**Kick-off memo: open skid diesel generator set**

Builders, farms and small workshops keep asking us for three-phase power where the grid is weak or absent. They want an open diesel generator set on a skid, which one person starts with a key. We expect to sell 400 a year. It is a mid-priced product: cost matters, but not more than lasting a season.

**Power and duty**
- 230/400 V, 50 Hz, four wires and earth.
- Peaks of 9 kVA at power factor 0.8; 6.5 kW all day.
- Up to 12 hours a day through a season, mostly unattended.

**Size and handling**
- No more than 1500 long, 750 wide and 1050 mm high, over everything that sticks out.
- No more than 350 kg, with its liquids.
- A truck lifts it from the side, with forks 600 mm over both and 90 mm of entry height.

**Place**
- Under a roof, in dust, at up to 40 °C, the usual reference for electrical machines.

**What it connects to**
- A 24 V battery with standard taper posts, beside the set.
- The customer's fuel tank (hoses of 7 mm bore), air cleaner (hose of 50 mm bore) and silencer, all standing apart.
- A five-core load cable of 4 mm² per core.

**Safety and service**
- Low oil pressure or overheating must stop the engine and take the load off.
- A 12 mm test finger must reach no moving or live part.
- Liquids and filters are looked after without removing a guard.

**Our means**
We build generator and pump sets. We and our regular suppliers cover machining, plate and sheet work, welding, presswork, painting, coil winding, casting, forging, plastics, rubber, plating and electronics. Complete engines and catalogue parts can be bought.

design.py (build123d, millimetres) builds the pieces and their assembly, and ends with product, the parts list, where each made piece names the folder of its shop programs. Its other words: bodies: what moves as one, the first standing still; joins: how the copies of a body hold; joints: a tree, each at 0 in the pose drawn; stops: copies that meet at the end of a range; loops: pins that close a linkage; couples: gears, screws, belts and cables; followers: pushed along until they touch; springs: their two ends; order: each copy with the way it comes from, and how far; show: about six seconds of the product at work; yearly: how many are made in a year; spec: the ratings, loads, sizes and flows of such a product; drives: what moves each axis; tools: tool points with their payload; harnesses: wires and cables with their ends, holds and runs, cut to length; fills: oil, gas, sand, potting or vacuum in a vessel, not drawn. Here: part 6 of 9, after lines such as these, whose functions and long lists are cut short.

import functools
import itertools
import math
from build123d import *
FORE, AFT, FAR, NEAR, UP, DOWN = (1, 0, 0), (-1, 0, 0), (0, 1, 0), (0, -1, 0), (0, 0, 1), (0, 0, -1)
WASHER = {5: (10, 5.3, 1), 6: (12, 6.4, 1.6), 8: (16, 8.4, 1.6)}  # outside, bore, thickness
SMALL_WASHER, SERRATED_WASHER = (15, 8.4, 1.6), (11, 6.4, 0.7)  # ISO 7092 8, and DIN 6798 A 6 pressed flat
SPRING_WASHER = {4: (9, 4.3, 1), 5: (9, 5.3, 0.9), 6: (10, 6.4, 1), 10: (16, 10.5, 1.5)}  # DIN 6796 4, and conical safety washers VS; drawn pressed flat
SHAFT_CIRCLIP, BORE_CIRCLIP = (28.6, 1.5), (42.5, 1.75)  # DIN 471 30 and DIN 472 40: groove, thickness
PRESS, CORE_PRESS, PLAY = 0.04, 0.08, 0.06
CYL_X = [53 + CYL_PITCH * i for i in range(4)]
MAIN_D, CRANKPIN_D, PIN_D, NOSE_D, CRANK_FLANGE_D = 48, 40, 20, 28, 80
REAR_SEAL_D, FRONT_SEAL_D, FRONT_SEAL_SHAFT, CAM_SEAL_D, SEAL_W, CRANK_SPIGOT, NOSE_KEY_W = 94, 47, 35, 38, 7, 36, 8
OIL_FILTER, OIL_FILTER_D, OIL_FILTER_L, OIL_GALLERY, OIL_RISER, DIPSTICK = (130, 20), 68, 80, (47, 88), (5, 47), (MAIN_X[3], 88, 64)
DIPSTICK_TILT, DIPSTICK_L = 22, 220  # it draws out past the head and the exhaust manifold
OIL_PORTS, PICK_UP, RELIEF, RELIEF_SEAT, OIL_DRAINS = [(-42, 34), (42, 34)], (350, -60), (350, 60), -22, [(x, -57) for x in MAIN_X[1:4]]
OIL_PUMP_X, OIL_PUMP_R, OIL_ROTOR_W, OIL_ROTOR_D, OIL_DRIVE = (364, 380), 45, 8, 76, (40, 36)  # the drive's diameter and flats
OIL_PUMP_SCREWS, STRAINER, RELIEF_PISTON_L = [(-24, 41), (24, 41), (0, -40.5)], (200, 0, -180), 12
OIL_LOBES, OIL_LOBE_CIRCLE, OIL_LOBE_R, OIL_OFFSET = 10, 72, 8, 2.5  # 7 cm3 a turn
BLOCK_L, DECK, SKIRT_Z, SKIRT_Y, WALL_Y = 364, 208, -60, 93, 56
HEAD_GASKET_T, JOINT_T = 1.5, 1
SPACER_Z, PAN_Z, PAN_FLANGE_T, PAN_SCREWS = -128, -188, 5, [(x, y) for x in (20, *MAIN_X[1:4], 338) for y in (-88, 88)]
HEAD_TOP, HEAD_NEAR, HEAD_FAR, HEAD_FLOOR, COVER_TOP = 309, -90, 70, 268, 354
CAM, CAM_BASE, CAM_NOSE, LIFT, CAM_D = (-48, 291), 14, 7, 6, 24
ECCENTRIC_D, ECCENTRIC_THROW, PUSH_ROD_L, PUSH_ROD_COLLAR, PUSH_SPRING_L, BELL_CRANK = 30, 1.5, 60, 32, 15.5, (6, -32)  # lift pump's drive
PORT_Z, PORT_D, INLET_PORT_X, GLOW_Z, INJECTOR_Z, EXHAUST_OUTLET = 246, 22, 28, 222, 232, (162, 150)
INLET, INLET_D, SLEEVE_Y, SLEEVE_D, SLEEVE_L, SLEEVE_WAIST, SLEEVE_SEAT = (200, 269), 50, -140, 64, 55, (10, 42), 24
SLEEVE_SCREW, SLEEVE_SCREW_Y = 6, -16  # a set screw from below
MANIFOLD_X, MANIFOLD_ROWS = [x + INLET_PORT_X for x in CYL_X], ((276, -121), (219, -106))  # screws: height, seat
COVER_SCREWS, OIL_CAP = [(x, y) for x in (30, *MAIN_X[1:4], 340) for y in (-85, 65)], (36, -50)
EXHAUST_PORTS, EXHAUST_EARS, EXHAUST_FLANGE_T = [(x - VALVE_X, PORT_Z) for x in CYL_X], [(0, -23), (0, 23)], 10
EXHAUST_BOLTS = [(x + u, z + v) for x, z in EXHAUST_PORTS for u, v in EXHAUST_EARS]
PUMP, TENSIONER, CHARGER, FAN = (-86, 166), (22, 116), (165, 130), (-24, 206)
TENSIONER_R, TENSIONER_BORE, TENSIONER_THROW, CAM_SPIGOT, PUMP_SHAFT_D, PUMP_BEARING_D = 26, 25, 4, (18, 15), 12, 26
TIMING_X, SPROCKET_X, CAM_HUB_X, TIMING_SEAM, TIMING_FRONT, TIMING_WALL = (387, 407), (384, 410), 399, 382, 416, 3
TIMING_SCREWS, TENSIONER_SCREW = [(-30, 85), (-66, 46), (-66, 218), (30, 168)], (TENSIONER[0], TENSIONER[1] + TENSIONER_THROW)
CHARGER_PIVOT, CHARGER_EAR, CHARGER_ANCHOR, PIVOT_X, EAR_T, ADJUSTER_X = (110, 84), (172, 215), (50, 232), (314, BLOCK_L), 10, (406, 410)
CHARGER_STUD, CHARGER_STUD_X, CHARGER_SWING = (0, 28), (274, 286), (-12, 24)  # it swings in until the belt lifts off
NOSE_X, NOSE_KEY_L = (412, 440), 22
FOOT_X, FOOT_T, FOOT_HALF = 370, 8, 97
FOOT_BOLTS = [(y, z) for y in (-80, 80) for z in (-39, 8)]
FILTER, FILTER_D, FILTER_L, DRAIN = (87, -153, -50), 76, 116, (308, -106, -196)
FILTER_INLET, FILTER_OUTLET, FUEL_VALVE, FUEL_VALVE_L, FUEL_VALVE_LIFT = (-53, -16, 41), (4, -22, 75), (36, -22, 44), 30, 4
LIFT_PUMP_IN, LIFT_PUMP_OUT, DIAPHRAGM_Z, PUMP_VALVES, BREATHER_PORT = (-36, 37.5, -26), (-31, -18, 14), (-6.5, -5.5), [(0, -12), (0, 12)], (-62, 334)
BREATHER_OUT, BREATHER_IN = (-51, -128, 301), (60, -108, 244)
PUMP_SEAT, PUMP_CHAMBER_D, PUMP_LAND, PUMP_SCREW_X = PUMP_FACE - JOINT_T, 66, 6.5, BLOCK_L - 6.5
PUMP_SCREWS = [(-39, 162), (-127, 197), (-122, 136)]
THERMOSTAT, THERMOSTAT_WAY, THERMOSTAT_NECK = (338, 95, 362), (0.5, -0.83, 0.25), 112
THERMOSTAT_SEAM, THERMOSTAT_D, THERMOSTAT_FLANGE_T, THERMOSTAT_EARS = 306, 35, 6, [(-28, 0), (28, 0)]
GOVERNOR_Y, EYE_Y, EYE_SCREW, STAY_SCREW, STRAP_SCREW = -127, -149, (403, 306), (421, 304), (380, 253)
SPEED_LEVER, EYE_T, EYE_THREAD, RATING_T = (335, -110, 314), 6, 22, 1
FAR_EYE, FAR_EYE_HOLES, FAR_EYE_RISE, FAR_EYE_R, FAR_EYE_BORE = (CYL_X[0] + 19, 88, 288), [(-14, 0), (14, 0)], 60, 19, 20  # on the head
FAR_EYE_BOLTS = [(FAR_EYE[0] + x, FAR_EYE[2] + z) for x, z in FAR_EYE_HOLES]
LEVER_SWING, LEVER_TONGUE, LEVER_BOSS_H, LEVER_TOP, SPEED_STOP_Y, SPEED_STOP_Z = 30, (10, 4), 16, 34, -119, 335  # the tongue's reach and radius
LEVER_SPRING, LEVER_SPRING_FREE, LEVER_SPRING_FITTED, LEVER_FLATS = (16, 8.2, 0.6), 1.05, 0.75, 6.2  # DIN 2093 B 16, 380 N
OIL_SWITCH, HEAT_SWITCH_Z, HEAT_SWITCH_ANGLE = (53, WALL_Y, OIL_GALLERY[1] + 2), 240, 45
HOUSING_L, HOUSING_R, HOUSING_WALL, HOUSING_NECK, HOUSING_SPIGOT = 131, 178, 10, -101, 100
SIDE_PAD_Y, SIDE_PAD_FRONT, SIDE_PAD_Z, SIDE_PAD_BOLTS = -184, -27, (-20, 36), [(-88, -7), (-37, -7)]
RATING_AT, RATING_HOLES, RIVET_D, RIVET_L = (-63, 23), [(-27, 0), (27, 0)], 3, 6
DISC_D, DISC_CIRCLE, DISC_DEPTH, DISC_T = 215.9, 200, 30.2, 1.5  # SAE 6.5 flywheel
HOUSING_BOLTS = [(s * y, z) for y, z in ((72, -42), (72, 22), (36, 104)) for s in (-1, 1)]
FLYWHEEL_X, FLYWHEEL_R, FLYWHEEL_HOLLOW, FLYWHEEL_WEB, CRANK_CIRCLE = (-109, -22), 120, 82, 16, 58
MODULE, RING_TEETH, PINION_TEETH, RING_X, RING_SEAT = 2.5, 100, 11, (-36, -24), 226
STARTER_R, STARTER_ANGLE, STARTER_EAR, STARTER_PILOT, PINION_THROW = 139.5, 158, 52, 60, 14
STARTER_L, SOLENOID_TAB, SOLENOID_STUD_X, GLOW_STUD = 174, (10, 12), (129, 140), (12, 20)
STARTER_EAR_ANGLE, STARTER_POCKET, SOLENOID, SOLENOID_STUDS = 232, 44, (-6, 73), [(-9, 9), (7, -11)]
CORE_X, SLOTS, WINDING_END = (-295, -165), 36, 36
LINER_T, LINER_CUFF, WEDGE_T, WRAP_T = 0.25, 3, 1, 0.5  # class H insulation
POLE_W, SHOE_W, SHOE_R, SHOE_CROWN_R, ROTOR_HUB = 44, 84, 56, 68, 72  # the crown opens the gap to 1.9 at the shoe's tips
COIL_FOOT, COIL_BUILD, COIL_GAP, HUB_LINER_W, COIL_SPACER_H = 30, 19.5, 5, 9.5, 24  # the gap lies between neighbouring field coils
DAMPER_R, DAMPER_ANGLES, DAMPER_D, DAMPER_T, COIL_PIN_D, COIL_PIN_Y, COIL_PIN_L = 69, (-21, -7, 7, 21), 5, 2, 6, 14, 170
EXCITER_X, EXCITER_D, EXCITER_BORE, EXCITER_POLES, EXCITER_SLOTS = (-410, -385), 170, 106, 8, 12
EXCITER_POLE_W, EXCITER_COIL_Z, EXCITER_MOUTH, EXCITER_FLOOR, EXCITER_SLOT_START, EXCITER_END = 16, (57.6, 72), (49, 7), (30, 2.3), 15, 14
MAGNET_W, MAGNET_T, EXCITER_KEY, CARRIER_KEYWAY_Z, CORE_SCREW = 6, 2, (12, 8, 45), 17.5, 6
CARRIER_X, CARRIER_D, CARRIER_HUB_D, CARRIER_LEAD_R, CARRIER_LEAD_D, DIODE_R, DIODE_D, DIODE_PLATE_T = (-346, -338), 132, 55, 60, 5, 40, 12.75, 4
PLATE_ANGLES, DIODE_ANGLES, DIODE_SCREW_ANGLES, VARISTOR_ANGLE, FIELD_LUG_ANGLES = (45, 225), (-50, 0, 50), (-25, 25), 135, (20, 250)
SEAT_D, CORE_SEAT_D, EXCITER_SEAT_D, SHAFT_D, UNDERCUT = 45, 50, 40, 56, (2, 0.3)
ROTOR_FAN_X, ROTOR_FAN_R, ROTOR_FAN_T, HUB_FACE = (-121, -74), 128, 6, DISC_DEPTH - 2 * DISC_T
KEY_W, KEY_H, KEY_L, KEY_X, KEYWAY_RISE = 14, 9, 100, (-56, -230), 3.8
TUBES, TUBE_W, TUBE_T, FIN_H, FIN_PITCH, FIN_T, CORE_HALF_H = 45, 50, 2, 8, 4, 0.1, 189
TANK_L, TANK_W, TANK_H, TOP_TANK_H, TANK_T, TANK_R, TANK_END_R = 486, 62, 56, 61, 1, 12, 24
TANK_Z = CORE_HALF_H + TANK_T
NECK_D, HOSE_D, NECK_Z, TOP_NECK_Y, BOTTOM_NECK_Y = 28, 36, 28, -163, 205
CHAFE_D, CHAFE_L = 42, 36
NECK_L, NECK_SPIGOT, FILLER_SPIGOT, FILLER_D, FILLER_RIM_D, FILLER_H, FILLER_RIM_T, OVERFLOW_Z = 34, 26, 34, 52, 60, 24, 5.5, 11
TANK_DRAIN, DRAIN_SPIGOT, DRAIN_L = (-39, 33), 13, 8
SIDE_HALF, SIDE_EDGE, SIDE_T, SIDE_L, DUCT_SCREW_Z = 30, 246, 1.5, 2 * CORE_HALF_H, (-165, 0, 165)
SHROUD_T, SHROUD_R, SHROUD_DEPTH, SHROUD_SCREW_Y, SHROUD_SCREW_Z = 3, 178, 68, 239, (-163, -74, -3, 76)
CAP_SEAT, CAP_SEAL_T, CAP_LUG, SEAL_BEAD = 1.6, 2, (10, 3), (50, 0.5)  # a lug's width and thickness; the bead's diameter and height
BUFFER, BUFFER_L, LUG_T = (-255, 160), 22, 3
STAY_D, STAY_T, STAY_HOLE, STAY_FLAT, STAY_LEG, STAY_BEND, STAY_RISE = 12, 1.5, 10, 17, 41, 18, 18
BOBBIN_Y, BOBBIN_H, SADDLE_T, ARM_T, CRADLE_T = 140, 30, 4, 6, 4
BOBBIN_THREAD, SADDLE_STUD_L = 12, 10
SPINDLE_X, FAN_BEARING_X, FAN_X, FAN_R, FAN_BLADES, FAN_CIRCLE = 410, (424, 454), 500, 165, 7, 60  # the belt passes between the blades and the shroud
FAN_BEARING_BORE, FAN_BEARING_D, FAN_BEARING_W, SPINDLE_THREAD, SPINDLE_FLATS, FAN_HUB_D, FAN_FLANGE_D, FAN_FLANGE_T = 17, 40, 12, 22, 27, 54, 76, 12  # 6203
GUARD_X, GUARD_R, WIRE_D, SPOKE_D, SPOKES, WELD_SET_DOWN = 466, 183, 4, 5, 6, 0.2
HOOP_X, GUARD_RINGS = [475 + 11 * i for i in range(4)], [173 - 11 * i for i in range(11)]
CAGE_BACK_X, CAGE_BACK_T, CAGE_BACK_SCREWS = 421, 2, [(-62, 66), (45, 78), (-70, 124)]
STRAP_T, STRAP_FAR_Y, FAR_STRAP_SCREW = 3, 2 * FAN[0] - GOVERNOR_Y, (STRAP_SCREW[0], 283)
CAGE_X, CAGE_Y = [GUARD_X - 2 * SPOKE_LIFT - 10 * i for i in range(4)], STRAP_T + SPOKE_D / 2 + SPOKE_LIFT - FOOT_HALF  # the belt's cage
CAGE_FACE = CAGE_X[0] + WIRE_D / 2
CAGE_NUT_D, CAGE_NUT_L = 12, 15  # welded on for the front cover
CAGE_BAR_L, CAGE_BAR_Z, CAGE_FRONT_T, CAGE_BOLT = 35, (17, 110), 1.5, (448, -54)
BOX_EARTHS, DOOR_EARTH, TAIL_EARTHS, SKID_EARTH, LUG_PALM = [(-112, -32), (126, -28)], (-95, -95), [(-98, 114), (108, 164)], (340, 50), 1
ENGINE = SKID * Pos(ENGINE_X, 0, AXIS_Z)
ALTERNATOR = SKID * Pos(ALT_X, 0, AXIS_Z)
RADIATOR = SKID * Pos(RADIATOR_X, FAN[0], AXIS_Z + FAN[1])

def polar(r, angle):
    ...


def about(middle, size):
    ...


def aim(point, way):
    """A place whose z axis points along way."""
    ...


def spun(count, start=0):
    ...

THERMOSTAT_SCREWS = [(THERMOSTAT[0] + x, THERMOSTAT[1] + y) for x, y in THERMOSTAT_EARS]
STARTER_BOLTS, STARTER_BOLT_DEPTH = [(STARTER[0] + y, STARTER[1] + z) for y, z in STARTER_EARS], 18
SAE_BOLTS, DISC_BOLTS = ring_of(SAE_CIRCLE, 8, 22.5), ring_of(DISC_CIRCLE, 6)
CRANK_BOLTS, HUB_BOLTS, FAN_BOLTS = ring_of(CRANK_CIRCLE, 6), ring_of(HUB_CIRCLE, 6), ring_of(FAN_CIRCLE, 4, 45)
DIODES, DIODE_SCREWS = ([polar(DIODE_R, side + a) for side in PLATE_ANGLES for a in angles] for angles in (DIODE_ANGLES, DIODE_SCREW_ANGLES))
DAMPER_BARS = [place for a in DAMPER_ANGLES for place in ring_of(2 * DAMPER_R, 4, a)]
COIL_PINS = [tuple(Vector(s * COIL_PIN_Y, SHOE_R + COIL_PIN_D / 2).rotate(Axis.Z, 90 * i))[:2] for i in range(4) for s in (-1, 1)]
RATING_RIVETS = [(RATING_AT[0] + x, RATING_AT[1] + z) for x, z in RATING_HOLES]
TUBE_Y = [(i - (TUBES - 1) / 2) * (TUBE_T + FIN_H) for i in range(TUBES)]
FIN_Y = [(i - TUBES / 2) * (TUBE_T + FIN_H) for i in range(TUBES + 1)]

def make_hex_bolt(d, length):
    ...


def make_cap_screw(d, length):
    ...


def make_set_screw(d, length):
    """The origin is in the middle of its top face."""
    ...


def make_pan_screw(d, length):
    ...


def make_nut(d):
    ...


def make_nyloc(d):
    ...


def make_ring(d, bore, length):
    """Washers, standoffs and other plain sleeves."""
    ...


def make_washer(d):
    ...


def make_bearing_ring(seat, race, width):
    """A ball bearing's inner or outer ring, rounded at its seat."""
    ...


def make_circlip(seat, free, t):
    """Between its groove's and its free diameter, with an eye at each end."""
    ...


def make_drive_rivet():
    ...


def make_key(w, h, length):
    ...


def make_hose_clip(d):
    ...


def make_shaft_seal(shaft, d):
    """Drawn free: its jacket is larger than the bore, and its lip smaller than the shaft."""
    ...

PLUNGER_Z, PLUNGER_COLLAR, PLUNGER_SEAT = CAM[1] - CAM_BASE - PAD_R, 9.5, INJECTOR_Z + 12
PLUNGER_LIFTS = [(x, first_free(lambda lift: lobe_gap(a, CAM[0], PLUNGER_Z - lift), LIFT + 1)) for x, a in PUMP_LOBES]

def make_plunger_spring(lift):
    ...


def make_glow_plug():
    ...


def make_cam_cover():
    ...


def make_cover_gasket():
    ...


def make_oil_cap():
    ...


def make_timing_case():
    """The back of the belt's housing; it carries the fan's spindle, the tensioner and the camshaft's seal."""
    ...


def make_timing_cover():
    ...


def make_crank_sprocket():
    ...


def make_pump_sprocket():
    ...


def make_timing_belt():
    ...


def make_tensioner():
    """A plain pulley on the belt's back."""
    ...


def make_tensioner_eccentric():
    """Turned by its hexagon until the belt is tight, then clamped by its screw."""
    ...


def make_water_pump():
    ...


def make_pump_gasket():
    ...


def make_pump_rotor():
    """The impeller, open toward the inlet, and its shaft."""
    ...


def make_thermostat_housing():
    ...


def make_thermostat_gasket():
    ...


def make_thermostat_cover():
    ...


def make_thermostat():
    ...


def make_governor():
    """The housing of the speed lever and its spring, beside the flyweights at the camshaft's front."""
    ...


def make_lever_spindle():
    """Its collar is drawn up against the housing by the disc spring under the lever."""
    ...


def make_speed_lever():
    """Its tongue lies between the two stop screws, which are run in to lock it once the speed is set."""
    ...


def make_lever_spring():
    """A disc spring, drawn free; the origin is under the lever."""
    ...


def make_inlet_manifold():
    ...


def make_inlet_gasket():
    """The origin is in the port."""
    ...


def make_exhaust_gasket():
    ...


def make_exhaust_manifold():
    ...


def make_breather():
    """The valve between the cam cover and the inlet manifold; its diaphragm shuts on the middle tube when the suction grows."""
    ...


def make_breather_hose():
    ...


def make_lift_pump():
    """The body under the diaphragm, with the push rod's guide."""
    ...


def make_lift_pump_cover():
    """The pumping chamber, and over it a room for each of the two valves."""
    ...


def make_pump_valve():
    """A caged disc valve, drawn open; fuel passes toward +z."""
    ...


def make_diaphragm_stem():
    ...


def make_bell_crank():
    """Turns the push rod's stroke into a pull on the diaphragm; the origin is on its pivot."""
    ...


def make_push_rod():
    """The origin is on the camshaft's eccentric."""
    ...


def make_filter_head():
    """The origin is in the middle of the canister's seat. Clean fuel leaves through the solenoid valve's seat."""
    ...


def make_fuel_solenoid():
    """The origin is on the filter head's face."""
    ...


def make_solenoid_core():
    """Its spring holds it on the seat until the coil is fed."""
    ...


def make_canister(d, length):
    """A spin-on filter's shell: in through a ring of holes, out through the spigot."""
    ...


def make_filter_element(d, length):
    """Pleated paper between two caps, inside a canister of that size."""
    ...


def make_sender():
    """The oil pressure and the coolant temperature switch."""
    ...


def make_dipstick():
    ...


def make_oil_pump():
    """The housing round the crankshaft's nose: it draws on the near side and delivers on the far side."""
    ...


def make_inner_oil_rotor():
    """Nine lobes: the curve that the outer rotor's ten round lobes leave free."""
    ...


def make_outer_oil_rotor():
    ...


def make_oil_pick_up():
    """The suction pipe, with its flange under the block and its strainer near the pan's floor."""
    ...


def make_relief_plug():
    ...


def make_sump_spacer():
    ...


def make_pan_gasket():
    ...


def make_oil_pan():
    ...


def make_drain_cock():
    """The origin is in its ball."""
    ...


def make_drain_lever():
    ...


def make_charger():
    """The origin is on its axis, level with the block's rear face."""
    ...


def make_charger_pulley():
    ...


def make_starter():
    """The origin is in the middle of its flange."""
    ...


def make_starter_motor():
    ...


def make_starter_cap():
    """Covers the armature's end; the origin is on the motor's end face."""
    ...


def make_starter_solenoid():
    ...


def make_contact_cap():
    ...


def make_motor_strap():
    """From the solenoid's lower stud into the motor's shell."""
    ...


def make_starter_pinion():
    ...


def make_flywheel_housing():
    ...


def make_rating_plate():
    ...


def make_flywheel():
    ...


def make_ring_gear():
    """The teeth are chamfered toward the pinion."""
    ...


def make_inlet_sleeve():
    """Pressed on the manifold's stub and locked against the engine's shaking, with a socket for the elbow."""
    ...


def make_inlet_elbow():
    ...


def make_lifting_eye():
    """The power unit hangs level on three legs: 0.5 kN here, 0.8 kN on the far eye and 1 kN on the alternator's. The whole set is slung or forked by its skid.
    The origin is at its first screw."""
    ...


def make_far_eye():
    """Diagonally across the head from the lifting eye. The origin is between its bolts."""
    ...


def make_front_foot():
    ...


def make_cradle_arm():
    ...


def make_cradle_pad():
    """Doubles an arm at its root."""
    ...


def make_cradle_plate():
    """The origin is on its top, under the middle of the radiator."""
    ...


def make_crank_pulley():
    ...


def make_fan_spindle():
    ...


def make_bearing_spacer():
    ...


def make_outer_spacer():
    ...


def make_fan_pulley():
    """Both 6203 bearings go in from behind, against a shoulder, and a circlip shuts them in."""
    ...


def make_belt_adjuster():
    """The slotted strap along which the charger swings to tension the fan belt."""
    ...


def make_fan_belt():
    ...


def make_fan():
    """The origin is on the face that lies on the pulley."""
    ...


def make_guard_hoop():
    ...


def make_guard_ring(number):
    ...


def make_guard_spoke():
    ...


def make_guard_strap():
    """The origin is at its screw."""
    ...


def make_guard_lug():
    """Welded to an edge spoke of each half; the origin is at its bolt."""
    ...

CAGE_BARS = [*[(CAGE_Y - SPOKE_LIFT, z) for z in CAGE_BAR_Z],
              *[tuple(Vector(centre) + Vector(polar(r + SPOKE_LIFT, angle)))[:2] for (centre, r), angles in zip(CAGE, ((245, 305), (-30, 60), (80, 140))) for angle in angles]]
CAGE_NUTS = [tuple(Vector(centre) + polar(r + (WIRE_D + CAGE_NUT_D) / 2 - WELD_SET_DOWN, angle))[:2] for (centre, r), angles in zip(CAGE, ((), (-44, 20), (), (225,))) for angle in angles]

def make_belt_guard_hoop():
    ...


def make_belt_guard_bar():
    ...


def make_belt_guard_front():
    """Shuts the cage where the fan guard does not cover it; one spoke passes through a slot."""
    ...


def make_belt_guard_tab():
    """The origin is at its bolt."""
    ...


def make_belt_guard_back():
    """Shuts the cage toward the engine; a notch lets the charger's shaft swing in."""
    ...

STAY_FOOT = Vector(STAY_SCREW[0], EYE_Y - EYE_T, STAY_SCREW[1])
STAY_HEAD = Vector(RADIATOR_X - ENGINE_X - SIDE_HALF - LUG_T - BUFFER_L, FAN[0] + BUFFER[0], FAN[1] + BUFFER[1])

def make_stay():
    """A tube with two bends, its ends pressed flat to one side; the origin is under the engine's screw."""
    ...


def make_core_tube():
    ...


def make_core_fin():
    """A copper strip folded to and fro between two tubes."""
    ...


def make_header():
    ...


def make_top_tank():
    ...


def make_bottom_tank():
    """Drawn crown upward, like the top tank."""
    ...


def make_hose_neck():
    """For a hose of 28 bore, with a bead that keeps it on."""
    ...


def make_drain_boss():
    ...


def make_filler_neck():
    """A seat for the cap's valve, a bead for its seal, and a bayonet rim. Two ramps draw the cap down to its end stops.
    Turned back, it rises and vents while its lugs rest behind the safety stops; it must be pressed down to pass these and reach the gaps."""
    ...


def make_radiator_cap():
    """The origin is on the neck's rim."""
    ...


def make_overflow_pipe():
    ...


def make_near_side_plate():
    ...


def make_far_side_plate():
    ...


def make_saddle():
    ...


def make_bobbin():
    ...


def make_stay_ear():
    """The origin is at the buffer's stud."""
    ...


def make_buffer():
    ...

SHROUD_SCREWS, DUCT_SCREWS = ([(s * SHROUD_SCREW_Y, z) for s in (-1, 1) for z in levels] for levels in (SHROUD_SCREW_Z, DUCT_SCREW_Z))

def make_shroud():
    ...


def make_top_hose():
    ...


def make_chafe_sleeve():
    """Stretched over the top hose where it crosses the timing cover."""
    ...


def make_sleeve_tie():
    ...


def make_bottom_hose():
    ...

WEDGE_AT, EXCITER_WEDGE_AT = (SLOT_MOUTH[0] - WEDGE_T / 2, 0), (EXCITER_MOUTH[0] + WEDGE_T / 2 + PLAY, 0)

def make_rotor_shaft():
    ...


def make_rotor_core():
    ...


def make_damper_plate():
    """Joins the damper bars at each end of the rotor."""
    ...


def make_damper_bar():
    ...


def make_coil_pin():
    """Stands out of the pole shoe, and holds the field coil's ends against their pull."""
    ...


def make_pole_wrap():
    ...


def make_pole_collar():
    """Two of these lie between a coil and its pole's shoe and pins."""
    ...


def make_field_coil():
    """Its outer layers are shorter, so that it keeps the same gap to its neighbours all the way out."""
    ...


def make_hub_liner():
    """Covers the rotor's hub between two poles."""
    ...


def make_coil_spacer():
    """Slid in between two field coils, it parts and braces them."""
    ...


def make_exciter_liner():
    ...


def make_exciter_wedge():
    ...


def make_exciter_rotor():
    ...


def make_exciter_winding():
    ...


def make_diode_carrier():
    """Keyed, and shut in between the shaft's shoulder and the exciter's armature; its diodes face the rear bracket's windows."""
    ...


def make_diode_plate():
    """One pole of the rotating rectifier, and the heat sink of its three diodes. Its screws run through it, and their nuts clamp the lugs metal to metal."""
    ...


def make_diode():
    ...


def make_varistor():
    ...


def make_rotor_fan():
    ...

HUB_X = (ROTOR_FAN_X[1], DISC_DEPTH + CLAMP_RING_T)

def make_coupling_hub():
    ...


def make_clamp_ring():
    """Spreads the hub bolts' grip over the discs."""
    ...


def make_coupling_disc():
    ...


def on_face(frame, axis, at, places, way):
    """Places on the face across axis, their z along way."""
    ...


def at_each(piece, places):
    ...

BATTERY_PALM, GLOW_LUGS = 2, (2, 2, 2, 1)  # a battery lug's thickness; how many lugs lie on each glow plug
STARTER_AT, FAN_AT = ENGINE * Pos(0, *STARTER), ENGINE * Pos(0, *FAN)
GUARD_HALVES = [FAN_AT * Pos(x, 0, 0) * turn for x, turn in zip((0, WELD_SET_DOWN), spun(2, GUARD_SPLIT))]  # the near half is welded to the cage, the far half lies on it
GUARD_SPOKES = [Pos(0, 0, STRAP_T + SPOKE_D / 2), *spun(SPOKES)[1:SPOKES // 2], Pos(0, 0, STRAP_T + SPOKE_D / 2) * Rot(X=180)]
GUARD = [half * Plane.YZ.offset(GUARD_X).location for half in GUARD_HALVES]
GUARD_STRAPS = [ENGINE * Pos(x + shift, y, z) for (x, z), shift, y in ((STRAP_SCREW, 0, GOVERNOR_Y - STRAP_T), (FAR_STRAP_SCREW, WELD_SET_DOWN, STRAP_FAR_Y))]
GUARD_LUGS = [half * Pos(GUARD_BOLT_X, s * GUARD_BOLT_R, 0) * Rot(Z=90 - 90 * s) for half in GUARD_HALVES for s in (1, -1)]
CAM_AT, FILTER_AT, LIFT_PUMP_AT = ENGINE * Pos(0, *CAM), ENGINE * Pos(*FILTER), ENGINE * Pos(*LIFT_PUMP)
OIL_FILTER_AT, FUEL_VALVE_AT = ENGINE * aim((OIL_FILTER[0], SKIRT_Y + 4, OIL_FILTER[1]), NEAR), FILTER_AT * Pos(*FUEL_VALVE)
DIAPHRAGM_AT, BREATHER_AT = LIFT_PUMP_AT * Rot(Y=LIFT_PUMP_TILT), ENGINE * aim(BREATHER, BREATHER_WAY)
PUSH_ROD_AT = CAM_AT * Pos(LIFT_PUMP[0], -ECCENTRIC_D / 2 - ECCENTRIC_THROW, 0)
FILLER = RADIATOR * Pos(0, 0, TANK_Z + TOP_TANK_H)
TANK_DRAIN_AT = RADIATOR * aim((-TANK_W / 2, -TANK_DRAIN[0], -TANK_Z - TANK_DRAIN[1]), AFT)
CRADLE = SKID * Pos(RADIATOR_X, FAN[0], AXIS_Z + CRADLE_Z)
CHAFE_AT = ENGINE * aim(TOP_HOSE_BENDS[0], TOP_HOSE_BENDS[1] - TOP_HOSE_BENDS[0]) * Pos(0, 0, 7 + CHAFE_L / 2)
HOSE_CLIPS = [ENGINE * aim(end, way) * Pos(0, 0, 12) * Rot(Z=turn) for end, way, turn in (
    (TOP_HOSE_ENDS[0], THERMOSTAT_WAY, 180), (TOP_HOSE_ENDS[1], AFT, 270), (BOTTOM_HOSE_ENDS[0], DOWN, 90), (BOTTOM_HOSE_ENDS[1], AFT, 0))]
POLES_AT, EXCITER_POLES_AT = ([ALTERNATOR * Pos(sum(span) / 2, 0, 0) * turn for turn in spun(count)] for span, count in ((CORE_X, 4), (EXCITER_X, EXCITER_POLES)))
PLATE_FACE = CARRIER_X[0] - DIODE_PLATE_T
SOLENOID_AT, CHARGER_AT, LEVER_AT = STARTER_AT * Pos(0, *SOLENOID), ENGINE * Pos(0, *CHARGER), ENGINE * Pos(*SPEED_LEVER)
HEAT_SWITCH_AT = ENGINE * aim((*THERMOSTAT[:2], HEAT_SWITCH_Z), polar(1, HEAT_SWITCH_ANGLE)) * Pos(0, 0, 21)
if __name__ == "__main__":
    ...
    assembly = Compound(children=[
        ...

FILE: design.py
        *at_each(make_plunger_spring(0), [ENGINE * Pos(x, CAM[0], PLUNGER_SEAT) for x in CYL_X[1:]]),  # Plunger spring
        ENGINE * Pos(CYL_X[0], CAM[0], PLUNGER_SEAT) * make_plunger_spring(PLUNGER_LIFTS[0][1]),  # Pressed plunger spring-1
        *at_each(make_glow_plug(), [ENGINE * Pos(x, HEAD_NEAR, GLOW_Z) for x in CYL_X]),  # Glow plug
        *at_each(make_nut(4), [ENGINE * aim((x, HEAD_NEAR - GLOW_STUD[0] - lugs * LUG_PALM, GLOW_Z), NEAR) for x, lugs in zip(CYL_X, GLOW_LUGS)]),  # Contact nut
        ENGINE * make_cam_cover(),  # Cam cover-1
        ENGINE * Pos(0, 0, HEAD_TOP) * make_cover_gasket(),  # Cover gasket-1
        *at_each(make_cap_screw(6, 30), on_face(ENGINE, "z", HEAD_TOP + 22, COVER_SCREWS, UP)),  # Cover screw
        ENGINE * Pos(*OIL_CAP, COVER_TOP) * make_oil_cap(),  # Oil cap-1
        ENGINE * make_timing_cover(),  # Timing cover-1
        ENGINE * make_timing_case(),  # Timing case-1
        *at_each(make_cap_screw(6, 55), on_face(ENGINE, "x", TIMING_FRONT - 6, TIMING_SCREWS, FORE)),  # Timing screw
        ENGINE * make_crank_sprocket(),  # Crank sprocket-1
        ENGINE * Pos(sum(SPROCKET_X) / 2, 0, NOSE_D / 2) * make_key(NOSE_KEY_W, 7, NOSE_KEY_L),  # Sprocket key-1
        ENGINE * make_timing_belt(),  # Timing belt-1
        ENGINE * Pos(0, *TENSIONER) * make_tensioner(),  # Tensioner-1
        ENGINE * Pos(0, *TENSIONER) * make_tensioner_eccentric(),  # Tensioner eccentric-1
        ENGINE * aim((CAM_HUB_X + 4, *TENSIONER_SCREW), FORE) * make_cap_screw(8, 35),  # Tensioner screw-1
        ENGINE * make_water_pump(),  # Water pump-1
        ENGINE * make_pump_gasket(),  # Pump gasket-1
        *at_each(make_cap_screw(6, 16), on_face(ENGINE, "x", PUMP_SCREW_X, PUMP_SCREWS, FORE)),  # Flange screw
        ENGINE * Pos(0, *PUMP) * make_pump_rotor(),  # Pump rotor-1
        ENGINE * Pos(0, *PUMP) * make_pump_sprocket(),  # Pump sprocket-1
        ENGINE * aim((356 + SEAL_W, *PUMP), AFT) * make_shaft_seal(PUMP_SHAFT_D, PUMP_BEARING_D),  # Pump seal-1
        ENGINE * aim((BLOCK_L, *PUMP), FORE) * make_ring(PUMP_BEARING_D, PUMP_SHAFT_D + PLAY, TIMING_SEAM + 1 - BLOCK_L),  # Pump bearing-1
        ENGINE * make_thermostat_housing(),  # Thermostat housing-1
        ENGINE * Pos(*THERMOSTAT[:2], THERMOSTAT_SEAM - 1) * make_thermostat(),  # Thermostat-1
        ENGINE * make_thermostat_gasket(),  # Thermostat gasket-1
        ENGINE * make_thermostat_cover(),  # Thermostat cover-1
        *at_each(make_cap_screw(6, 16), on_face(ENGINE, "z", THERMOSTAT_SEAM + JOINT_T + THERMOSTAT_FLANGE_T, THERMOSTAT_SCREWS, UP)),  # Flange screw
        ENGINE * make_governor(),  # Governor-1
        LEVER_AT * make_lever_spindle(),  # Lever spindle-1
        LEVER_AT * Pos(0, 0, LEVER_BOSS_H + LEVER_SPRING_FITTED) * make_lever_spring(),  # Lever spring-1
        LEVER_AT * make_speed_lever(),  # Speed lever-1
        LEVER_AT * Pos(0, 0, LEVER_TOP) * make_nut(6),  # Lever nut-1
        ENGINE * make_inlet_manifold(),  # Inlet manifold-1
        *at_each(make_inlet_gasket(), [ENGINE * Pos(x, HEAD_NEAR, PORT_Z) for x in MANIFOLD_X]),  # Inlet gasket
        *at_each(make_cap_screw(6, 40), on_face(ENGINE, "y", MANIFOLD_ROWS[0][1], [(x, MANIFOLD_ROWS[0][0]) for x in MANIFOLD_X], NEAR)),  # Upper manifold screw
        *at_each(make_cap_screw(6, 25), on_face(ENGINE, "y", MANIFOLD_ROWS[1][1], [(x, MANIFOLD_ROWS[1][0]) for x in MANIFOLD_X], NEAR)),  # Lower manifold screw
        ENGINE * make_exhaust_manifold(),  # Exhaust manifold-1
        *at_each(make_exhaust_gasket(), [ENGINE * Pos(x, HEAD_FAR, z) for x, z in EXHAUST_PORTS]),  # Exhaust gasket
        *at_each(make_hex_bolt(8, 20), on_face(ENGINE, "y", HEAD_FAR + JOINT_T + EXHAUST_FLANGE_T, EXHAUST_BOLTS, FAR)),  # Exhaust bolt
        ENGINE * make_breather(),  # Breather-1
        BREATHER_AT * make_ring(72, 0, 1),  # Breather diaphragm-1
        BREATHER_AT * Pos(0, 0, 1) * make_ring(24, 22, 17),  # Breather spring-1
        ENGINE * make_breather_hose(),  # Breather hose-1
        ENGINE * aim(BREATHER_IN, AFT) * Pos(0, 0, 12) * make_hose_clip(22),  # Breather clip-1
        LIFT_PUMP_AT * make_lift_pump(),  # Lift pump-1
        LIFT_PUMP_AT * make_lift_pump_cover(),  # Lift pump cover-1
        DIAPHRAGM_AT * Pos(0, 0, DIAPHRAGM_Z[0]) * make_ring(62, 4, DIAPHRAGM_Z[1] - DIAPHRAGM_Z[0]),  # Pump diaphragm-1
        DIAPHRAGM_AT * make_diaphragm_stem(),  # Diaphragm stem-1
        DIAPHRAGM_AT * aim((0, 0, DIAPHRAGM_Z[0] - 1), DOWN) * make_ring(22, 19, 9.5),  # Diaphragm spring-1
        DIAPHRAGM_AT * Pos(0, *BELL_CRANK) * make_bell_crank(),  # Bell crank-1
        *at_each(make_pump_valve(), [DIAPHRAGM_AT * aim((*place, 2), way) for place, way in zip(PUMP_VALVES, (UP, DOWN))]),  # Pump valve
        PUSH_ROD_AT * make_push_rod(),  # Push rod-1
        PUSH_ROD_AT * aim((0, -PUSH_ROD_COLLAR, 0), NEAR) * make_ring(10, 8, PUSH_SPRING_L),  # Push rod spring-1
        FILTER_AT * make_filter_head(),  # Filter head-1
        FUEL_VALVE_AT * make_fuel_solenoid(),  # Fuel solenoid-1
        FUEL_VALVE_AT * aim((7, 0, 0), FORE) * make_ring(21, 10, FUEL_VALVE_L - 11),  # Fuel valve winding-1
        FUEL_VALVE_AT * make_solenoid_core(),  # Fuel valve core-1
        FUEL_VALVE_AT * aim((10, 0, 0), FORE) * make_ring(7.5, 6.3, FUEL_VALVE_L - 14),  # Fuel valve spring-1
        FILTER_AT * make_canister(FILTER_D, FILTER_L),  # Fuel filter-1
        FILTER_AT * make_filter_element(FILTER_D, FILTER_L),  # Fuel filter paper-1
        OIL_FILTER_AT * make_canister(OIL_FILTER_D, OIL_FILTER_L),  # Oil filter-1
        OIL_FILTER_AT * make_filter_element(OIL_FILTER_D, OIL_FILTER_L),  # Oil filter paper-1
        ENGINE * Pos(*DIPSTICK) * Rot(X=-DIPSTICK_TILT) * make_dipstick(),  # Dipstick-1
        ENGINE * aim(OIL_SWITCH, FAR) * make_sender(),  # Oil pressure switch-1
        HEAT_SWITCH_AT * make_sender(),  # Temperature switch-1
        ENGINE * make_oil_pump(),  # Oil pump-1
        *at_each(make_cap_screw(6, 25), on_face(ENGINE, "x", OIL_PUMP_X[1], OIL_PUMP_SCREWS, FORE)),  # Oil pump screw
        ENGINE * Pos(OIL_PUMP_X[0], 0, 0) * make_inner_oil_rotor(),  # Inner oil rotor-1
        ENGINE * Pos(OIL_PUMP_X[0], 0, OIL_OFFSET) * make_outer_oil_rotor(),  # Outer oil rotor-1
        ENGINE * make_oil_pick_up(),  # Oil pick-up-1
        ENGINE * aim((*RELIEF, RELIEF_SEAT), DOWN) * make_ring(12 - PLAY, 0, RELIEF_PISTON_L),  # Relief piston-1
        ENGINE * Pos(*RELIEF, SKIRT_Z + 8) * make_ring(11, 8.6, RELIEF_SEAT - RELIEF_PISTON_L - SKIRT_Z - 8),  # Relief spring-1
        ENGINE * Pos(*RELIEF, SKIRT_Z) * make_relief_plug(),  # Relief plug-1
        ENGINE * make_sump_spacer(),  # Sump spacer-1
        ENGINE * make_oil_pan(),  # Oil pan-1
        ENGINE * Pos(0, 0, SPACER_Z) * make_pan_gasket(),  # Pan gasket-1
        *at_each(make_cap_screw(6, 85), on_face(ENGINE, "z", SPACER_Z - PAN_FLANGE_T, PAN_SCREWS, DOWN)),  # Pan screw
        ENGINE * Pos(*DRAIN) * make_drain_cock(),  # Drain cock-1
        ENGINE * Pos(*DRAIN) * make_drain_lever(),  # Drain lever-1
        ENGINE * Pos(0, *CHARGER) * make_charger(),  # Charger-1
        ENGINE * Pos(0, *CHARGER) * make_charger_pulley(),  # Charger pulley-1
        ENGINE * aim((PIVOT_X[1] + EAR_T, *CHARGER_PIVOT), FORE) * make_hex_bolt(8, 80),  # Pivot bolt-1
        ENGINE * aim((PIVOT_X[0] - EAR_T, *CHARGER_PIVOT), AFT) * make_nut(8),  # Pivot nut-1
        CHARGER_AT * aim((CHARGER_STUD_X[1] - LUG_PALM, *CHARGER_STUD), AFT) * make_nut(6),  # Charger nut-1

        ENGINE * make_flywheel_housing(),  # Flywheel housing-1
        *at_each(make_hex_bolt(10, 25), on_face(ENGINE, "x", -HOUSING_WALL, HOUSING_BOLTS, AFT)),  # Flange bolt
        *at_each(make_hex_bolt(10, 16), on_face(ENGINE, "y", SIDE_PAD_Y, SIDE_PAD_BOLTS, NEAR)),  # Pad bolt
        ENGINE * Pos(RATING_AT[0], SIDE_PAD_Y, RATING_AT[1]) * make_rating_plate(),  # Rating plate-1
        *at_each(make_drive_rivet(), on_face(ENGINE, "y", SIDE_PAD_Y - RATING_T, RATING_RIVETS, NEAR)),  # Drive rivet
        ENGINE * make_flywheel(),  # Flywheel-1
        ENGINE * Rot(X=STARTER_ANGLE + 180 / RING_TEETH) * make_ring_gear(),  # Ring gear-1
        *at_each(make_hex_bolt(10, 30), on_face(ENGINE, "x", FLYWHEEL_X[1] - FLYWHEEL_WEB, CRANK_BOLTS, AFT)),  # Flywheel bolt
        STARTER_AT * make_starter(),  # Starter-1
        STARTER_AT * make_starter_motor(),  # Starter motor-1
        STARTER_AT * Pos(0, *SOLENOID) * make_starter_solenoid(),  # Starter solenoid-1
        STARTER_AT * Pos(0, *SOLENOID) * make_contact_cap(),  # Contact cap-1
        STARTER_AT * make_motor_strap(),  # Starter strap-1
        STARTER_AT * Pos(0, *SOLENOID) * aim((131.5, *SOLENOID_STUDS[1]), FORE) * make_nut(8),  # Strap nut-1
        SOLENOID_AT * aim((SOLENOID_STUD_X[0] + BATTERY_PALM, *SOLENOID_STUDS[0]), FORE) * make_nut(8),  # Solenoid nut-1
        STARTER_AT * Pos(STARTER_L, 0, 0) * make_starter_cap(),  # Starter cap-1
        STARTER_AT * make_starter_pinion(),  # Starter pinion-1
        *at_each(make_cap_screw(8, 25), on_face(ENGINE, "x", 10, STARTER_BOLTS, FORE)),  # Starter screw
        ENGINE * Pos(INLET[0], SLEEVE_Y, INLET[1]) * make_inlet_sleeve(),  # Inlet sleeve-1
        ENGINE * aim((INLET[0], SLEEVE_Y + SLEEVE_SCREW_Y, INLET[1] - INLET_D / 2 - SLEEVE_SCREW), DOWN) * make_set_screw(SLEEVE_SCREW, SLEEVE_SCREW),  # Set screw-1
        ENGINE * Pos(INLET[0], SLEEVE_Y - SLEEVE_SEAT, INLET[1]) * make_inlet_elbow(),  # Inlet elbow-1
        ENGINE * Pos(EYE_SCREW[0], EYE_Y, EYE_SCREW[1]) * make_lifting_eye(),  # Lifting eye-1
        on_face(ENGINE, "y", EYE_Y - EYE_T, [EYE_SCREW], NEAR)[0] * make_cap_screw(6, 25),  # Eye screw-1

        ENGINE * aim(STAY_FOOT, NEAR) * Pos(0, 0, 2 * STAY_T) * make_cap_screw(6, 25),  # Eye screw-2
        ENGINE * Pos(*FAR_EYE) * make_far_eye(),  # Far eye-1
        *at_each(make_hex_bolt(8, 20), on_face(ENGINE, "y", FAR_EYE[1] + EYE_T, FAR_EYE_BOLTS, FAR)),  # Bracket bolt
        ENGINE * make_front_foot(),  # Front foot-1
        *at_each(make_hex_bolt(10, 25), on_face(ENGINE, "x", FOOT_X + FOOT_T, FOOT_BOLTS, FORE)),  # Flange bolt
        *at_each(make_cradle_arm(), [ENGINE * Pos(0, s * (FOOT_HALF + ARM_T / 2), 0) for s in (-1, 1)]),  # Cradle arm
        *at_each(make_cradle_pad(), [ENGINE * Pos(FOOT_X, s * (FOOT_HALF + 1.5 * ARM_T), 0) for s in (-1, 1)]),  # Cradle pad
        CRADLE * make_cradle_plate(),  # Cradle plate-1

        ENGINE * Pos(sum(NOSE_X) / 2, 0, NOSE_D / 2) * make_key(NOSE_KEY_W, 7, NOSE_KEY_L),  # Pulley key-1
        ENGINE * make_crank_pulley(),  # Crank pulley-1
        ENGINE * aim((NOSE_X[1] + 1, 0, 0), FORE) * make_ring(35, 13, 5),  # Pulley washer-1
        ENGINE * aim((NOSE_X[1] + 6, 0, 0), FORE) * make_hex_bolt(12, 30),  # Pulley bolt-1
        FAN_AT * make_fan_spindle(),  # Fan spindle-1
        *at_each(make_bearing_ring(FAN_BEARING_BORE, 24.4, FAN_BEARING_W), [FAN_AT * aim((x, 0, 0), FORE) for x in FAN_BEARING_X]),  # Fan bearing inner
        *at_each(make_bearing_ring(FAN_BEARING_D, 24.5, FAN_BEARING_W), [FAN_AT * aim((x, 0, 0), FORE) for x in FAN_BEARING_X]),  # Fan bearing outer
        FAN_AT * aim((FAN_BEARING_X[0] + FAN_BEARING_W, 0, 0), FORE) * make_bearing_spacer(),  # Bearing spacer-1
        FAN_AT * aim((FAN_BEARING_X[0] + FAN_BEARING_W, 0, 0), FORE) * make_outer_spacer(),  # Outer spacer-1
        FAN_AT * aim((FAN_BEARING_X[0], 0, 0), AFT) * make_circlip(BORE_CIRCLIP[0], 35, BORE_CIRCLIP[1]),  # Pulley circlip-1
        FAN_AT * aim((FAN_BEARING_X[1] + FAN_BEARING_W, 0, 0), FORE) * make_ring(24, 8.4, 2),  # Spindle washer-1
        FAN_AT * aim((FAN_BEARING_X[1] + FAN_BEARING_W + 2, 0, 0), FORE) * make_hex_bolt(8, 16),  # Spindle bolt-1
        FAN_AT * make_fan_pulley(),  # Fan pulley-1
        ENGINE * make_fan_belt(),  # Fan belt-1
        ENGINE * make_belt_adjuster(),  # Belt adjuster-1
        *at_each(make_washer(8), on_face(ENGINE, "x", ADJUSTER_X[1], [CHARGER_ANCHOR, CHARGER_EAR], FORE)),  # Adjuster washer
        *at_each(make_hex_bolt(8, 20), on_face(ENGINE, "x", ADJUSTER_X[1] + WASHER[8][2], [CHARGER_ANCHOR, CHARGER_EAR], FORE)),  # Bracket bolt
        FAN_AT * Pos(FAN_X, 0, 0) * make_fan(),  # Fan-1
        *at_each(make_washer(6), on_face(FAN_AT, "x", FAN_X + 4, FAN_BOLTS, FORE)),  # Fan washer
        *at_each(make_hex_bolt(6, 16), on_face(FAN_AT, "x", FAN_X + 4 + WASHER[6][2], FAN_BOLTS, FORE)),  # Fan bolt
        *at_each(make_guard_spoke(), [half * Pos(GUARD_X, 0, 0) * place for half in GUARD_HALVES for place in GUARD_SPOKES]),  # Guard spoke
        *at_each(make_guard_lug(), GUARD_LUGS),  # Guard lug
        *at_each(make_hex_bolt(6, 16), [lug * Pos(0, 0, STRAP_T) for lug in GUARD_LUGS[2:]]),  # Guard bolt
        *at_each(make_nyloc(6), [lug * Pos(0, 0, -STRAP_T) * Rot(X=180) for lug in GUARD_LUGS[2:]]),  # Guard nut
        *at_each(make_guard_hoop(), [half * Plane.YZ.offset(x).location for half in GUARD_HALVES for x in HOOP_X]),  # Guard hoop
        *at_each(make_guard_ring(0), GUARD),  # Guard ring A
        *at_each(make_guard_ring(1), GUARD),  # Guard ring B
        *at_each(make_guard_ring(2), GUARD),  # Guard ring C
        *at_each(make_guard_ring(3), GUARD),  # Guard ring D
        *at_each(make_guard_ring(4), GUARD),  # Guard ring E
        *at_each(make_guard_ring(5), GUARD),  # Guard ring F
        *at_each(make_guard_ring(6), GUARD),  # Guard ring G
        *at_each(make_guard_ring(7), GUARD),  # Guard ring H
        *at_each(make_guard_ring(8), GUARD),  # Guard ring I
        *at_each(make_guard_ring(9), GUARD),  # Guard ring J
        *at_each(make_guard_ring(10), GUARD),  # Guard ring K
        *at_each(make_belt_guard_hoop(), [ENGINE * Plane.YZ.offset(x).location for x in CAGE_X]),  # Belt guard hoop
        *at_each(make_belt_guard_bar(), [ENGINE * Pos(CAGE_FACE, *place) for place in CAGE_BARS]),  # Belt guard bar
        ENGINE * Pos(CAGE_FACE, 0, 0) * make_belt_guard_front(),  # Belt guard front-1
        *at_each(make_ring(CAGE_NUT_D, 6, CAGE_NUT_L), on_face(ENGINE, "x", CAGE_FACE, CAGE_NUTS, AFT)),  # Belt guard pillar
        *at_each(make_hex_bolt(6, 10), on_face(ENGINE, "x", CAGE_FACE + CAGE_FRONT_T, CAGE_NUTS, FORE)),  # Belt guard screw
        ENGINE * Pos(CAGE_BOLT[0], -FOOT_HALF, CAGE_BOLT[1]) * make_belt_guard_tab(),  # Belt guard tab-1
        on_face(ENGINE, "y", -FOOT_HALF - ARM_T, [CAGE_BOLT], NEAR)[0] * make_hex_bolt(6, 20),  # Tab bolt-1
        on_face(ENGINE, "y", STRAP_T - FOOT_HALF, [CAGE_BOLT], FAR)[0] * make_nyloc(6),  # Guard nut-3
        ENGINE * Pos(CAGE_BACK_X, 0, 0) * make_belt_guard_back(),  # Belt guard back-1
        *at_each(make_hex_bolt(6, 10), on_face(ENGINE, "x", CAGE_BACK_X + CAGE_BACK_T, CAGE_BACK_SCREWS, FORE)),  # Belt guard screw
        *at_each(make_guard_strap(), GUARD_STRAPS),  # Guard strap
        on_face(ENGINE, "y", GOVERNOR_Y - STRAP_T, [STRAP_SCREW], NEAR)[0] * make_cap_screw(6, 12),  # Strap screw-1
        on_face(ENGINE, "y", STRAP_FAR_Y + STRAP_T, [FAR_STRAP_SCREW], FAR)[0] * make_cap_screw(6, 12),  # Strap screw-2

        *at_each(make_core_tube(), [RADIATOR * Pos(0, y, 0) for y in TUBE_Y]),  # Core tube
        *at_each(make_core_fin(), [RADIATOR * Pos(0, y, 0) for y in FIN_Y]),  # Core fin
        *at_each(make_header(), [RADIATOR * turn * Pos(0, 0, CORE_HALF_H) for turn in spun(2)]),  # Header
        RADIATOR * Pos(0, 0, TANK_Z) * make_top_tank(),  # Top tank-1
        RADIATOR * Rot(X=180) * Pos(0, 0, TANK_Z) * make_bottom_tank(),  # Bottom tank-1
        *at_each(make_hose_neck(), on_face(RADIATOR, "x", -TANK_W / 2, [(TOP_NECK_Y, TANK_Z + NECK_Z), (BOTTOM_NECK_Y, -TANK_Z - NECK_Z)], AFT)),  # Hose neck
        TANK_DRAIN_AT * make_drain_boss(),  # Drain boss-1
        TANK_DRAIN_AT * Pos(0, 0, DRAIN_L) * make_ring(14, 8.2, 1),  # Drain washer-1
        TANK_DRAIN_AT * Pos(0, 0, DRAIN_L + 1) * make_hex_bolt(8, 12),  # Drain plug-1
        FILLER * make_filler_neck(),  # Filler neck-1
        FILLER * Pos(0, 0, FILLER_H) * make_radiator_cap(),  # Radiator cap-1
        FILLER * Pos(0, 0, FILLER_H + CAP_SEAT - CAP_SEAL_T) * make_ring(58, 14, CAP_SEAL_T),  # Cap seal-1
        FILLER * Pos(0, FILLER_D / 2 - 3, OVERFLOW_Z) * make_overflow_pipe(),  # Overflow pipe-1
        RADIATOR * make_near_side_plate(),  # Near side plate-1
        RADIATOR * make_far_side_plate(),  # Far side plate-1
        *at_each(make_saddle(), [RADIATOR * Rot(Z=a) * Pos(0, BOBBIN_Y, -TANK_Z - TANK_H) for a in (180, 0)]),  # Saddle
        *at_each(make_ring(8, 0, SADDLE_STUD_L), on_face(RADIATOR, "z", -TANK_Z - TANK_H - SADDLE_T, [(0, -BOBBIN_Y), (0, BOBBIN_Y)], DOWN)),  # Saddle stud
        *at_each(make_bobbin(), [CRADLE * Pos(0, s * BOBBIN_Y, 0) for s in (-1, 1)]),  # Bobbin
        *at_each(make_hex_bolt(8, 12), on_face(CRADLE, "z", -CRADLE_T, [(0, -BOBBIN_Y), (0, BOBBIN_Y)], DOWN)),  # Bobbin bolt
        RADIATOR * Pos(-SIDE_HALF, 0, 0) * make_shroud(),  # Shroud-1
        *at_each(make_washer(6), on_face(RADIATOR, "x", -SIDE_HALF - SHROUD_T, SHROUD_SCREWS, AFT)),  # Shroud washer
        *at_each(make_hex_bolt(6, 14), on_face(RADIATOR, "x", -SIDE_HALF - SHROUD_T - WASHER[6][2], SHROUD_SCREWS, AFT)),  # Shroud bolt
        *at_each(make_nyloc(6), on_face(RADIATOR, "x", SIDE_T - SIDE_HALF, SHROUD_SCREWS, FORE)),  # Radiator nut
        *at_each(make_pan_screw(5, 8), on_face(RADIATOR, "x", SIDE_HALF, DUCT_SCREWS, FORE)),  # Duct screw
        *at_each(make_nyloc(5), on_face(RADIATOR, "x", SIDE_HALF - SIDE_T, DUCT_SCREWS, AFT)),  # Duct nut
        RADIATOR * Pos(-SIDE_HALF, *BUFFER) * make_stay_ear(),  # Stay ear-1
        ENGINE * aim(STAY_HEAD, FORE) * make_buffer(),  # Buffer-1
        RADIATOR * aim((-SIDE_HALF, *BUFFER), FORE) * make_nyloc(6),  # Radiator nut-9
        ENGINE * aim(STAY_HEAD, AFT) * Pos(0, 0, 2 * STAY_T) * make_nyloc(6),  # Radiator nut-10
        ENGINE * Pos(STAY_FOOT) * make_stay(),  # Stay-1
        ENGINE * make_top_hose(),  # Top hose-1
        ENGINE * make_bottom_hose(),  # Bottom hose-1
        *at_each(make_hose_clip(HOSE_D), HOSE_CLIPS),  # Hose clip
        CHAFE_AT * make_chafe_sleeve(),  # Chafe sleeve-1
        *at_each(make_sleeve_tie(), [CHAFE_AT * Pos(0, 0, z) * Rot(Z=180) for z in about(0, CHAFE_L - 14)]),  # Sleeve tie

        ALTERNATOR * make_rotor_shaft(),  # Rotor shaft-1
        *at_each(make_key(KEY_W, KEY_H, KEY_L), [ALTERNATOR * Pos(x, 0, d / 2 - 1) for x, d in zip(KEY_X, (SEAT_D, CORE_SEAT_D))]),  # Rotor key
        ALTERNATOR * make_rotor_core(),  # Rotor core-1
        *at_each(make_damper_plate(), [ALTERNATOR * Pos(x, 0, 0) for x in (CORE_X[0] - DAMPER_T, CORE_X[1])]),  # Damper plate
        *at_each(make_damper_bar(), [ALTERNATOR * Pos(sum(CORE_X) / 2, *place) for place in DAMPER_BARS]),  # Damper bar
        *at_each(make_coil_pin(), [ALTERNATOR * Pos(sum(CORE_X) / 2, *place) for place in COIL_PINS]),  # Coil pin
        *at_each(make_pole_collar(), [place * Rot(Z=a) for a in (0, 180) for place in POLES_AT]),  # Pole collar
        *at_each(make_pole_wrap(), POLES_AT),  # Pole wrap
        *at_each(make_field_coil(), POLES_AT),  # Field coil
        *at_each(make_hub_liner(), [ALTERNATOR * turn * Pos(0, 0, ROTOR_HUB / 2) for turn in spun(4, 45)]),  # Hub liner
        *at_each(make_coil_spacer(), [ALTERNATOR * turn * Pos(0, 0, (ROTOR_HUB + COIL_SPACER_H) / 2 + WRAP_T) for turn in spun(4, 45)]),  # Coil spacer
        ALTERNATOR * make_exciter_rotor(),  # Exciter rotor-1
        *at_each(make_exciter_liner(), [ALTERNATOR * turn for turn in spun(EXCITER_SLOTS, EXCITER_SLOT_START)]),  # Exciter liner
        *at_each(make_exciter_wedge(), [ALTERNATOR * turn * Pos(0, *EXCITER_WEDGE_AT) for turn in spun(EXCITER_SLOTS, EXCITER_SLOT_START)]),  # Exciter wedge
        ALTERNATOR * Pos(EXCITER_X[1], 0, EXCITER_SEAT_D / 2 - 1) * make_key(*EXCITER_KEY),  # Exciter key-1
        ALTERNATOR * make_exciter_winding(),  # Exciter winding-1
        ALTERNATOR * make_diode_carrier(),  # Diode carrier-1
        *at_each(make_diode_plate(), [ALTERNATOR * Pos(PLATE_FACE, 0, 0) * Rot(X=a) for a in PLATE_ANGLES]),  # Diode plate
        *at_each(make_hex_bolt(4, 20), on_face(ALTERNATOR, "x", CARRIER_X[1], DIODE_SCREWS, FORE)),  # Diode plate screw
        *at_each(make_ring(*SPRING_WASHER[4]), on_face(ALTERNATOR, "x", PLATE_FACE - LUG_PALM, DIODE_SCREWS, AFT)),  # Diode plate washer
        *at_each(make_nut(4), on_face(ALTERNATOR, "x", PLATE_FACE - LUG_PALM - SPRING_WASHER[4][2], DIODE_SCREWS, AFT)),  # Contact nut
        *at_each(make_diode(), on_face(ALTERNATOR, "x", CARRIER_X[0], DIODES[:3], AFT)),  # Forward diode
        *at_each(make_diode(), on_face(ALTERNATOR, "x", CARRIER_X[0], DIODES[3:], AFT)),  # Reverse diode
        ALTERNATOR * aim((CARRIER_X[0], *polar(DIODE_R, VARISTOR_ANGLE)), AFT) * make_varistor(),  # Varistor-1
        ALTERNATOR * make_rotor_fan(),  # Rotor fan-1
        ALTERNATOR * make_coupling_hub(),  # Coupling hub-1
        *at_each(make_coupling_disc(), [ALTERNATOR * Pos(HUB_FACE + i * DISC_T, 0, 0) for i in range(2)]),  # Coupling disc
        ALTERNATOR * Pos(DISC_DEPTH, 0, 0) * make_clamp_ring(),  # Clamp ring-1
        *at_each(make_hex_bolt(10, 25), on_face(ALTERNATOR, "x", HUB_X[1], HUB_BOLTS, FORE)),  # Flange bolt
        *at_each(make_ring(*SMALL_WASHER), on_face(ALTERNATOR, "x", HUB_FACE, DISC_BOLTS, AFT)),  # Disc washer
        *at_each(make_cap_screw(8, 20), on_face(ALTERNATOR, "x", HUB_FACE - SMALL_WASHER[2], DISC_BOLTS, AFT)),  # Disc bolt
